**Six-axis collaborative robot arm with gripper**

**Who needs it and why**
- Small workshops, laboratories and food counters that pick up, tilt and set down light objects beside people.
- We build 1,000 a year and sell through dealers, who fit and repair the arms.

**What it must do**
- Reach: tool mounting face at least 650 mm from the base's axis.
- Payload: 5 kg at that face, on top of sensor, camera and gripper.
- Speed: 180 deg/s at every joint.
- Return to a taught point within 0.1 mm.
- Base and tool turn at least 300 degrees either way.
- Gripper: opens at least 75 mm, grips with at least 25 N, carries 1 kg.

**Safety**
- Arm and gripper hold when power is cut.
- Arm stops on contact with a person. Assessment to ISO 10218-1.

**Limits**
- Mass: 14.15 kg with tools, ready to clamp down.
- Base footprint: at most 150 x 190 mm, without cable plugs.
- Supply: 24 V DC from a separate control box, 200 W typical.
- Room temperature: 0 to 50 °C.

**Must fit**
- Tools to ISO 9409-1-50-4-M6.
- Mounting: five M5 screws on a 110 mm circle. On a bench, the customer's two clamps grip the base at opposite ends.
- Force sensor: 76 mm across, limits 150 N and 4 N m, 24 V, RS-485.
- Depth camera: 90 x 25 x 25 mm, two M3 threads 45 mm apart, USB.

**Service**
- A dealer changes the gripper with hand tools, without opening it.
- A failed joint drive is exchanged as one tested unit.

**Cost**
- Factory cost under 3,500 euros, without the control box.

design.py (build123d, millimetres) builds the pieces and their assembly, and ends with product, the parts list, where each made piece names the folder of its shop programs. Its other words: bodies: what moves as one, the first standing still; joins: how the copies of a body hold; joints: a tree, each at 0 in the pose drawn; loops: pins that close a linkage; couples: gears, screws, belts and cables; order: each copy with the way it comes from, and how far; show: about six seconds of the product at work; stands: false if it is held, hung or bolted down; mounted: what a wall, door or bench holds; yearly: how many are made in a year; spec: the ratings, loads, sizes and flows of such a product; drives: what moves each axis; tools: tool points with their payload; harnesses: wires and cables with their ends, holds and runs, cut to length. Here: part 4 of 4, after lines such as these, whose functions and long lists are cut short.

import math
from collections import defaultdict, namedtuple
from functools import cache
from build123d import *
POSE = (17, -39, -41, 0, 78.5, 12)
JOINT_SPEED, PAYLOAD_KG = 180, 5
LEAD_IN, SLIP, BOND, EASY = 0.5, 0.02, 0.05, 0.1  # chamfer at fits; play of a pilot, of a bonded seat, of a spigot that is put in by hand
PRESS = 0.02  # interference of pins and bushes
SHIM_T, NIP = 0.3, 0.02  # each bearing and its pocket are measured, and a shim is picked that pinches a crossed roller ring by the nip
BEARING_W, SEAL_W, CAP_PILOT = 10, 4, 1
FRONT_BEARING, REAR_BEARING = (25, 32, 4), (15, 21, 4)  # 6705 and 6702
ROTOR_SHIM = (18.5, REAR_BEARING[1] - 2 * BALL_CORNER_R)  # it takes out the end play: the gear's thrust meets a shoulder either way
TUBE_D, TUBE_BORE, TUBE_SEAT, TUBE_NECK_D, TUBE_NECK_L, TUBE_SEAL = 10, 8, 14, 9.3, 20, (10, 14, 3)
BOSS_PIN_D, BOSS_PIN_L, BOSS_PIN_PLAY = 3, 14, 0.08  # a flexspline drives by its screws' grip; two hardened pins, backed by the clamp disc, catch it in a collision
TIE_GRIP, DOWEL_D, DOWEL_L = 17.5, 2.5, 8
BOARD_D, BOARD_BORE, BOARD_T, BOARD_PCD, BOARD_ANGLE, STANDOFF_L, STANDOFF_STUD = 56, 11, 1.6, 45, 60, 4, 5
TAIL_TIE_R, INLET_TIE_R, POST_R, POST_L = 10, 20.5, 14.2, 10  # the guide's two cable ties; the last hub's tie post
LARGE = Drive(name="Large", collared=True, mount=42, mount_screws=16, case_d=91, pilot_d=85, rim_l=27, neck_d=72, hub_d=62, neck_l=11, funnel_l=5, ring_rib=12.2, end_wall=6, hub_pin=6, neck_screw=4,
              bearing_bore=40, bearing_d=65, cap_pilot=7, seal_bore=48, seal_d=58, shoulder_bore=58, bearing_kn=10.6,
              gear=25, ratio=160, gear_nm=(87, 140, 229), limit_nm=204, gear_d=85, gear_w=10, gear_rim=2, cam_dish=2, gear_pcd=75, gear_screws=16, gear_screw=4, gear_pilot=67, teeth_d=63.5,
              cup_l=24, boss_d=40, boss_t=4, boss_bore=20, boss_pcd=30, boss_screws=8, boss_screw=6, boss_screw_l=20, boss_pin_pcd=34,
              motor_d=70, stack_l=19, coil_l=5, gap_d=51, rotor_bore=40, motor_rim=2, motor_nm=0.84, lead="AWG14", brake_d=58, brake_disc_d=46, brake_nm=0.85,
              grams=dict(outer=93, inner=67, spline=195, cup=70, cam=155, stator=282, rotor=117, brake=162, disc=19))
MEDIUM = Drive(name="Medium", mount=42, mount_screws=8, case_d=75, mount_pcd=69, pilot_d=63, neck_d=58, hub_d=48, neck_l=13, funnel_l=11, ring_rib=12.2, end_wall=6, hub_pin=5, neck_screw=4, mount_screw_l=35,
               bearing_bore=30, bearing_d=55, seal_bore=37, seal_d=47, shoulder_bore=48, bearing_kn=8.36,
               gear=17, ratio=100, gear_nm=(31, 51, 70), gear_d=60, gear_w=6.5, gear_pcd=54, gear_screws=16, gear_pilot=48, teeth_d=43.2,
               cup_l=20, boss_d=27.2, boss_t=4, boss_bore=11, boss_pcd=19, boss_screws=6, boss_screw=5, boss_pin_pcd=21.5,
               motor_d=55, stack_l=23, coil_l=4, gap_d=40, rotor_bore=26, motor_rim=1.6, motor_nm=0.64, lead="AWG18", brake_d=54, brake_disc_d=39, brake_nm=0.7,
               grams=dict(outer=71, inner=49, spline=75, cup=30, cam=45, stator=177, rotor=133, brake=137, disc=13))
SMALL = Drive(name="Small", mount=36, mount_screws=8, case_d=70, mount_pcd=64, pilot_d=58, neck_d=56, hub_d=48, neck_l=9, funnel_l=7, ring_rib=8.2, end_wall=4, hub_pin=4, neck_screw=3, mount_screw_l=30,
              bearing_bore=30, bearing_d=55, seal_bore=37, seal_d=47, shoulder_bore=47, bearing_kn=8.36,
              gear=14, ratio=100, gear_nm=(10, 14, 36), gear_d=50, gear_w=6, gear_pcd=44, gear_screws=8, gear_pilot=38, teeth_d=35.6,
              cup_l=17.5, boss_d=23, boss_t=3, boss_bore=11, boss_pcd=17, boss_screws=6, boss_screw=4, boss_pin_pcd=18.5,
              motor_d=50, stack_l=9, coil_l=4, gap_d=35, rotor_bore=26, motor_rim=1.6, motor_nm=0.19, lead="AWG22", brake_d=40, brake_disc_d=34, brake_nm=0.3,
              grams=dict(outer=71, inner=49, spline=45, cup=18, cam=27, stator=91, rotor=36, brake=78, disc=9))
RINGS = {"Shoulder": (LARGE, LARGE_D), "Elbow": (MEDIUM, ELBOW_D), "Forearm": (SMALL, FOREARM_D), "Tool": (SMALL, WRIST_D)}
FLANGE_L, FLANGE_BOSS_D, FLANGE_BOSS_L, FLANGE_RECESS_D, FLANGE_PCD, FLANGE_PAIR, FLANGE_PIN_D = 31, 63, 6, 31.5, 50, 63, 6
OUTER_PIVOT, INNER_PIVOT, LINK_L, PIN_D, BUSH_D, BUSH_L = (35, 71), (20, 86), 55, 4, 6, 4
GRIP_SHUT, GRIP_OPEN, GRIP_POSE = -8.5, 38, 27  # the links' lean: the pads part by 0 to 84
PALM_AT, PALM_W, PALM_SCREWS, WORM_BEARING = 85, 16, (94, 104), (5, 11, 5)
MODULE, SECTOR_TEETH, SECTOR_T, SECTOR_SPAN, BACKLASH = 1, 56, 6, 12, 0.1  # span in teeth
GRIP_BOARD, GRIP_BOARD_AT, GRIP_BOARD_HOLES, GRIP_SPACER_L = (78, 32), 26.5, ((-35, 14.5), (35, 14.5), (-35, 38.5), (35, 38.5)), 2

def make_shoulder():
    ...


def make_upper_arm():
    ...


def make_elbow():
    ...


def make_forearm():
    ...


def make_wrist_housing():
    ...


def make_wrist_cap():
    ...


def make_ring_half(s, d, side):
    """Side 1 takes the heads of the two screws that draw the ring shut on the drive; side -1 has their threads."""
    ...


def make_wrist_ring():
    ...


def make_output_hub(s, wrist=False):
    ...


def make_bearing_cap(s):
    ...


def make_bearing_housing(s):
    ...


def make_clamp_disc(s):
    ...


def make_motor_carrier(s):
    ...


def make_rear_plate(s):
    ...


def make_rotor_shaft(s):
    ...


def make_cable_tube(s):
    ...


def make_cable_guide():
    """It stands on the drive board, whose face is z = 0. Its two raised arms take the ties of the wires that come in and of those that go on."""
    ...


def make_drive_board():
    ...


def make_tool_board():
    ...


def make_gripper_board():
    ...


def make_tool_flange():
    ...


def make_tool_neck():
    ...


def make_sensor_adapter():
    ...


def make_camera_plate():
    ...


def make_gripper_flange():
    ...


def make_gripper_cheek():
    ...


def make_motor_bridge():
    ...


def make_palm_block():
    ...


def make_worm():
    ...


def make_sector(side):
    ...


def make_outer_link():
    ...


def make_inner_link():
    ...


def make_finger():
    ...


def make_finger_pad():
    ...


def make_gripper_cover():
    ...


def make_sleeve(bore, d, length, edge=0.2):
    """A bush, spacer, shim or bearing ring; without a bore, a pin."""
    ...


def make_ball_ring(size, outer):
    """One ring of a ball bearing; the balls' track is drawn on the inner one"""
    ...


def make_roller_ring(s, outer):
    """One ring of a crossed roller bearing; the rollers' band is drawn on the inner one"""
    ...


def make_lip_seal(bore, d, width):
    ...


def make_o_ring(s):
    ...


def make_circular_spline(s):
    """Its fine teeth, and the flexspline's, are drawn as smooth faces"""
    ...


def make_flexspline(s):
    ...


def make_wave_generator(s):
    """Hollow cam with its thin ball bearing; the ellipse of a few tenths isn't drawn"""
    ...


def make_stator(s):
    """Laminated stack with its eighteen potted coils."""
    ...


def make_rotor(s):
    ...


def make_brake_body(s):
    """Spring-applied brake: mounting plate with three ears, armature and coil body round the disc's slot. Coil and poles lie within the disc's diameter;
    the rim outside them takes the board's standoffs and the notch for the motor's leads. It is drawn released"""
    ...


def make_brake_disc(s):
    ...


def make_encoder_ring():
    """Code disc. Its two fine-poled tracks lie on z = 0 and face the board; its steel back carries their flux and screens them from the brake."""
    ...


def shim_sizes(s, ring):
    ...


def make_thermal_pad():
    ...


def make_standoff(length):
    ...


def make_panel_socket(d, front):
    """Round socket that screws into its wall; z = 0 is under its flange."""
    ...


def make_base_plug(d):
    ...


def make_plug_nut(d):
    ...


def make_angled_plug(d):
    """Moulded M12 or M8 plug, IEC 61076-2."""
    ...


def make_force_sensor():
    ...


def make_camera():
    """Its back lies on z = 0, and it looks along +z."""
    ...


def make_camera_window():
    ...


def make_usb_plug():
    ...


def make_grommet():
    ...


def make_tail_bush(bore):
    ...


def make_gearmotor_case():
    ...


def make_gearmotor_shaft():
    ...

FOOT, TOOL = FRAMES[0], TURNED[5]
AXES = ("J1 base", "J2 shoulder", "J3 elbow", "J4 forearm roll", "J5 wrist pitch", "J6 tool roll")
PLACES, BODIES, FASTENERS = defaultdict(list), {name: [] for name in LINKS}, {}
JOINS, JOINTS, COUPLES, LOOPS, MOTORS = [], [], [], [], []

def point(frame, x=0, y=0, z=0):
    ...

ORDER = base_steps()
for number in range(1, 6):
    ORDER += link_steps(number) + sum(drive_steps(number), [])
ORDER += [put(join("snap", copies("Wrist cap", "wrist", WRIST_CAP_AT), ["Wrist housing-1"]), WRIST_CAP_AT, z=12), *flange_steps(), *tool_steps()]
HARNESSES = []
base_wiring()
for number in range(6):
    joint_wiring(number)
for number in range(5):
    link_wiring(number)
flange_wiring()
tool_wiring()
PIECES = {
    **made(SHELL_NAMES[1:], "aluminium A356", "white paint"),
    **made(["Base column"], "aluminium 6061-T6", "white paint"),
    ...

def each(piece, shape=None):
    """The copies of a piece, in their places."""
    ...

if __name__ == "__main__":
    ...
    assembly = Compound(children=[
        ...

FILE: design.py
        *each("Large output hub", make_output_hub(LARGE)),  # Large output hub
        *each("Large hub pin", make_sleeve(0, LARGE.hub_pin, LARGE.hub_pin_l, LEAD_IN)),  # Large hub pin
        *each("Large flexspline", make_flexspline(LARGE)),  # Large flexspline
        *each("Large wave generator", make_wave_generator(LARGE)),  # Large wave generator
        *each("Large motor stator", make_stator(LARGE)),  # Large motor stator
        *each("Large motor rotor", make_rotor(LARGE)),  # Large motor rotor
        *each("Front bearing inner ring", make_ball_ring(FRONT_BEARING, outer=False)),  # Front bearing inner ring
        *each("Front bearing outer ring", make_ball_ring(FRONT_BEARING, outer=True)),  # Front bearing outer ring
        *each("Rear bearing inner ring", make_ball_ring(REAR_BEARING, outer=False)),  # Rear bearing inner ring
        *each("Rear bearing outer ring", make_ball_ring(REAR_BEARING, outer=True)),  # Rear bearing outer ring
        *each("Crossed roller bearing 40x65 outer ring", make_roller_ring(LARGE, outer=True)),  # Crossed roller bearing 40x65 outer ring
        *each("Crossed roller bearing 40x65 inner ring", make_roller_ring(LARGE, outer=False)),  # Crossed roller bearing 40x65 inner ring
        *each("Bearing shim 40x65 inner", make_sleeve(*shim_sizes(LARGE, "inner"), SHIM_T + NIP, 0)),  # Bearing shim 40x65 inner
        *each("Bearing shim 40x65 outer", make_sleeve(*shim_sizes(LARGE, "outer"), SHIM_T + NIP, 0)),  # Bearing shim 40x65 outer
        *each("Lip seal 48x58", make_lip_seal(LARGE.seal_bore, LARGE.seal_d, SEAL_W)),  # Lip seal 48x58
        *each("Flexspline pin", make_sleeve(0, BOSS_PIN_D, BOSS_PIN_L, 0.3)),  # Flexspline pin
        *each("Large clamp disc", make_clamp_disc(LARGE)),  # Large clamp disc
        *each("Large circular spline", make_circular_spline(LARGE)),  # Large circular spline
        *each("Tube seal", make_lip_seal(*TUBE_SEAL)),  # Tube seal
        *each("Rotor shim", make_sleeve(*ROTOR_SHIM, SHIM_T, 0)),  # Rotor shim
        *each("Large rear plate", make_rear_plate(LARGE)),  # Large rear plate
        *each("Large brake body", make_brake_body(LARGE)),  # Large brake body
        *each("Large brake disc", make_brake_disc(LARGE)),  # Large brake disc
        *each("Drive board standoff", make_standoff(STANDOFF_L)),  # Drive board standoff
        *each("Encoder ring", make_encoder_ring()),  # Encoder ring
        *each("Large cable tube", make_cable_tube(LARGE)),  # Large cable tube
        *each("Thermal pad", make_thermal_pad()),  # Thermal pad
        *each("Drive board", make_drive_board()),  # Drive board
        *each("Cable guide", make_cable_guide()),  # Cable guide
        *each("Tail bush 4", make_tail_bush(4)),  # Tail bush 4
        *each("Tail bush 3", make_tail_bush(3)),  # Tail bush 3
        *each("Clocking pin", make_sleeve(0, DOWEL_D, DOWEL_L)),  # Clocking pin
        *each("Shoulder", make_shoulder()),  # Shoulder
        *each("Shoulder ring front half", make_ring_half(*RINGS["Shoulder"], 1)),  # Shoulder ring front half
        *each("Shoulder ring rear half", make_ring_half(*RINGS["Shoulder"], -1)),  # Shoulder ring rear half
        *each("Upper arm", make_upper_arm()),  # Upper arm
        *each("Medium bearing housing", make_bearing_housing(MEDIUM)),  # Medium bearing housing
        *each("Medium bearing cap", make_bearing_cap(MEDIUM)),  # Medium bearing cap
        *each("Medium motor carrier", make_motor_carrier(MEDIUM)),  # Medium motor carrier
        *each("Medium rotor shaft", make_rotor_shaft(MEDIUM)),  # Medium rotor shaft
        *each("Medium output hub", make_output_hub(MEDIUM)),  # Medium output hub
        *each("Medium hub pin", make_sleeve(0, MEDIUM.hub_pin, MEDIUM.hub_pin_l, LEAD_IN)),  # Medium hub pin
        *each("Medium flexspline", make_flexspline(MEDIUM)),  # Medium flexspline
        *each("Medium wave generator", make_wave_generator(MEDIUM)),  # Medium wave generator
        *each("Medium motor stator", make_stator(MEDIUM)),  # Medium motor stator
        *each("Medium motor rotor", make_rotor(MEDIUM)),  # Medium motor rotor
        *each("Crossed roller bearing 30x55 outer ring", make_roller_ring(SMALL, outer=True)),  # Crossed roller bearing 30x55 outer ring
        *each("Crossed roller bearing 30x55 inner ring", make_roller_ring(SMALL, outer=False)),  # Crossed roller bearing 30x55 inner ring
        *each("Bearing shim 30x55 inner", make_sleeve(*shim_sizes(SMALL, "inner"), SHIM_T + NIP, 0)),  # Bearing shim 30x55 inner
        *each("Bearing shim 30x55 outer", make_sleeve(*shim_sizes(SMALL, "outer"), SHIM_T + NIP, 0)),  # Bearing shim 30x55 outer
        *each("Lip seal 37x47", make_lip_seal(SMALL.seal_bore, SMALL.seal_d, SEAL_W)),  # Lip seal 37x47
        *each("Medium clamp disc", make_clamp_disc(MEDIUM)),  # Medium clamp disc
        *each("Medium circular spline", make_circular_spline(MEDIUM)),  # Medium circular spline
        *each("Medium O-ring", make_o_ring(MEDIUM)),  # Medium O-ring
        *each("Medium rear plate", make_rear_plate(MEDIUM)),  # Medium rear plate
        *each("Small rear plate", make_rear_plate(SMALL)),  # Small rear plate
        *each("Medium brake body", make_brake_body(MEDIUM)),  # Medium brake body
        *each("Medium brake disc", make_brake_disc(MEDIUM)),  # Medium brake disc
        *each("Medium cable tube", make_cable_tube(MEDIUM)),  # Medium cable tube
        *each("Elbow", make_elbow()),  # Elbow
        *each("Elbow ring front half", make_ring_half(*RINGS["Elbow"], 1)),  # Elbow ring front half
        *each("Elbow ring rear half", make_ring_half(*RINGS["Elbow"], -1)),  # Elbow ring rear half
        *each("Small bearing housing", make_bearing_housing(SMALL)),  # Small bearing housing
        *each("Small bearing cap", make_bearing_cap(SMALL)),  # Small bearing cap
        *each("Small motor carrier", make_motor_carrier(SMALL)),  # Small motor carrier
        *each("Small rotor shaft", make_rotor_shaft(SMALL)),  # Small rotor shaft
        *each("Small output hub", make_output_hub(SMALL)),  # Small output hub
        *each("Small hub pin", make_sleeve(0, SMALL.hub_pin, SMALL.hub_pin_l, LEAD_IN)),  # Small hub pin
        *each("Small flexspline", make_flexspline(SMALL)),  # Small flexspline
        *each("Small wave generator", make_wave_generator(SMALL)),  # Small wave generator
        *each("Small motor stator", make_stator(SMALL)),  # Small motor stator
        *each("Small motor rotor", make_rotor(SMALL)),  # Small motor rotor
        *each("Small clamp disc", make_clamp_disc(SMALL)),  # Small clamp disc
        *each("Small circular spline", make_circular_spline(SMALL)),  # Small circular spline
        *each("Small O-ring", make_o_ring(SMALL)),  # Small O-ring
        *each("Small brake body", make_brake_body(SMALL)),  # Small brake body
        *each("Small brake disc", make_brake_disc(SMALL)),  # Small brake disc
        *each("Small cable tube", make_cable_tube(SMALL)),  # Small cable tube
        *each("Forearm", make_forearm()),  # Forearm
        *each("Forearm ring front half", make_ring_half(*RINGS["Forearm"], 1)),  # Forearm ring front half
        *each("Forearm ring rear half", make_ring_half(*RINGS["Forearm"], -1)),  # Forearm ring rear half
        *each("Wrist output hub", make_output_hub(SMALL, wrist=True)),  # Wrist output hub
        *each("Wrist housing", make_wrist_housing()),  # Wrist housing
        *each("Wrist ring", make_wrist_ring()),  # Wrist ring
        *each("Wrist cap", make_wrist_cap()),  # Wrist cap
        *each("Tie post", make_standoff(POST_L)),  # Tie post
        *each("Tool flange", make_tool_flange()),  # Tool flange
        *each("Tool board", make_tool_board()),  # Tool board
        *each("Tool socket", make_panel_socket(12, 10)),  # Tool socket
        *each("Tool neck", make_tool_neck()),  # Tool neck
        *each("Tool ring front half", make_ring_half(*RINGS["Tool"], 1)),  # Tool ring front half
        *each("Tool ring rear half", make_ring_half(*RINGS["Tool"], -1)),  # Tool ring rear half
        *each("Camera plate", make_camera_plate()),  # Camera plate
        *each("Depth camera", make_camera()),  # Depth camera
        *each("Depth camera window", make_camera_window()),  # Depth camera window
        *each("Gripper cover", make_gripper_cover()),  # Gripper cover
        *each("Flange pin", make_sleeve(0, FLANGE_PIN_D, 10, 0.5)),  # Flange pin
        *each("Sensor adapter", make_sensor_adapter()),  # Sensor adapter
        *each("Force sensor", make_force_sensor()),  # Force sensor
        *each("Gripper gear motor", make_gearmotor_case()),  # Gripper gear motor
        *each("Gripper gear motor shaft", make_gearmotor_shaft()),  # Gripper gear motor shaft
        *each("Worm", make_worm()),  # Worm
        *each("Motor bridge", make_motor_bridge()),  # Motor bridge
        *each("Worm bearing inner ring", make_ball_ring(WORM_BEARING, outer=False)),  # Worm bearing inner ring
        *each("Worm bearing outer ring", make_ball_ring(WORM_BEARING, outer=True)),  # Worm bearing outer ring
        *each("Palm block", make_palm_block()),  # Palm block
        *each("Outer link", make_outer_link()),  # Outer link
        *each("Inner link", make_inner_link()),  # Inner link
        *each("Finger", make_finger()),  # Finger
        *each("Right worm wheel sector", make_sector("Right")),  # Right worm wheel sector
        *each("Pivot bush", make_sleeve(PIN_D + 2 * SLIP, BUSH_D + PRESS, BUSH_L)),  # Pivot bush
        *each("Pin 4x14", make_sleeve(0, PIN_D, 14, 0.4)),  # Pin 4x14
        *each("Pin 4x24", make_sleeve(0, PIN_D, 24, 0.4)),  # Pin 4x24
        *each("Pin 4x32", make_sleeve(0, PIN_D, 32, 0.4)),  # Pin 4x32
        *each("Finger pad", make_finger_pad()),  # Finger pad
        *each("Pin 4x45", make_sleeve(0, PIN_D, 45, 0.4)),  # Pin 4x45
        *each("Pin 4x10", make_sleeve(0, PIN_D, 10, 0.4)),  # Pin 4x10
        *each("Left worm wheel sector", make_sector("Left")),  # Left worm wheel sector
        *each("Gripper cheek", make_gripper_cheek()),  # Gripper cheek
        *each("Board spacer", make_sleeve(2.2, 4, GRIP_SPACER_L, 0)),  # Board spacer
        *each("Gripper board", make_gripper_board()),  # Gripper board
        *each("Gripper flange", make_gripper_flange()),  # Gripper flange
        *each("Grommet", make_grommet()),  # Grommet

        *each("Tool plug", make_angled_plug(12)),  # Tool plug
        *each("Tool plug nut", make_plug_nut(12)),  # Tool plug nut
        *each("Sensor plug", make_angled_plug(8)),  # Sensor plug
        *each("Sensor plug nut", make_plug_nut(8)),  # Sensor plug nut
        *each("USB plug", make_usb_plug()),  # USB plug
        *each("Power plug", make_base_plug(20)),  # Power plug
        *each("Signal plug", make_base_plug(16)),  # Signal plug
        *each("Button screw M2.5x4, thread lock"),  # Button screw M2.5x4, thread lock
        *each("Countersunk screw M4x16, thread lock"),  # Countersunk screw M4x16, thread lock
        *each("Cap screw M5x10, thread lock"),  # Cap screw M5x10, thread lock
        *each("Cap screw M6x20, thread lock"),  # Cap screw M6x20, thread lock
        *each("Cap screw M4x50, thread lock"),  # Cap screw M4x50, thread lock
        *each("Countersunk screw M3x8, thread lock"),  # Countersunk screw M3x8, thread lock
        *each("Cap screw M5x16, thread lock"),  # Cap screw M5x16, thread lock
        *each("Cap screw M3x12, thread lock"),  # Cap screw M3x12, thread lock
        *each("Cap screw M3x10, thread lock"),  # Cap screw M3x10, thread lock
        *each("Cap screw M3x22, thread lock"),  # Cap screw M3x22, thread lock
        *each("Button screw M2.5x8, thread lock"),  # Button screw M2.5x8, thread lock
        *each("Cap screw M3x35, thread lock"),  # Cap screw M3x35, thread lock
        *each("Cap screw M3x30, thread lock"),  # Cap screw M3x30, thread lock
        *each("Countersunk screw M4x12, thread lock"),  # Countersunk screw M4x12, thread lock
        *each("Cap screw M2.5x12, thread lock"),  # Cap screw M2.5x12, thread lock
        *each("Cap screw M4x16, thread lock"),  # Cap screw M4x16, thread lock
        *each("Countersunk screw M3x10, thread lock"),  # Countersunk screw M3x10, thread lock
        *each("Cap screw M3x8, thread lock"),  # Cap screw M3x8, thread lock
        *each("Button screw M3x5, thread lock"),  # Button screw M3x5, thread lock
        *each("Cap screw M2.5x6, nylon patch"),  # Cap screw M2.5x6, nylon patch
        *each("Countersunk screw M6x12, thread lock"),  # Countersunk screw M6x12, thread lock
        *each("Countersunk screw M3x12, thread lock"),  # Countersunk screw M3x12, thread lock
        *each("Cap screw M2x6, thread lock"),  # Cap screw M2x6, thread lock
        *each("Cap screw M2x8, thread lock"),  # Cap screw M2x8, thread lock
        *each("Set screw M3x4, thread lock"),  # Set screw M3x4, thread lock
        *each("Button screw M6x16, thread lock"),  # Button screw M6x16, thread lock
    ])

OPEN, SHUT = (SECTOR_TEETH * (GRIP_POSE - lean) for lean in (GRIP_OPEN, 8))


def reach(*angles, seconds):
    return {"move": {name: angle - drawn for name, angle, drawn in zip(AXES, angles, POSE)}, "seconds": seconds}


product = {
    "name": "UFACTORY xArm 6 collaborative robot arm with gripper",
    "yearly": 1000,
    "pieces": PIECES,
    "bodies": BODIES,
    "joins": JOINS,
    "joints": JOINTS,
    "loops": LOOPS,
    "couples": COUPLES,
    "drives": MOTORS,
    "tools": [{"on": "Tool flange-1", "at": point(TOOL, z=FLANGE_L), "payload_kg": PAYLOAD_KG}],
    "harnesses": HARNESSES,
    "order": ORDER,
    "stands": False,
    "mounted": ["Table plate-1"],  # two of the table's own clamps grip the plate's ends; they are left out
    "show": [{"move": {"gripper": OPEN}, "seconds": 0.3},
             reach(-30, -8, -38, 0, 46, -30, seconds=1.2),
             {"move": {"gripper": SHUT}, "seconds": 0.5},
             reach(15, -25, -65, 0, 90, 60, seconds=1.1),
             reach(55, -5, -70, -60, 60, 120, seconds=1.1),
             reach(60, -12, -42, 0, 54, 60, seconds=1),
             {"move": {"gripper": OPEN}, "seconds": 0.5},
             reach(*POSE, seconds=1)],
    "spec": {"grams": 14150, "volts": 24, "watts": 200, "celsius": [0, 50], "mates": [["Tool flange-1", "PCD 50"], ["Base flange-1", "PCD 110"]]},
}
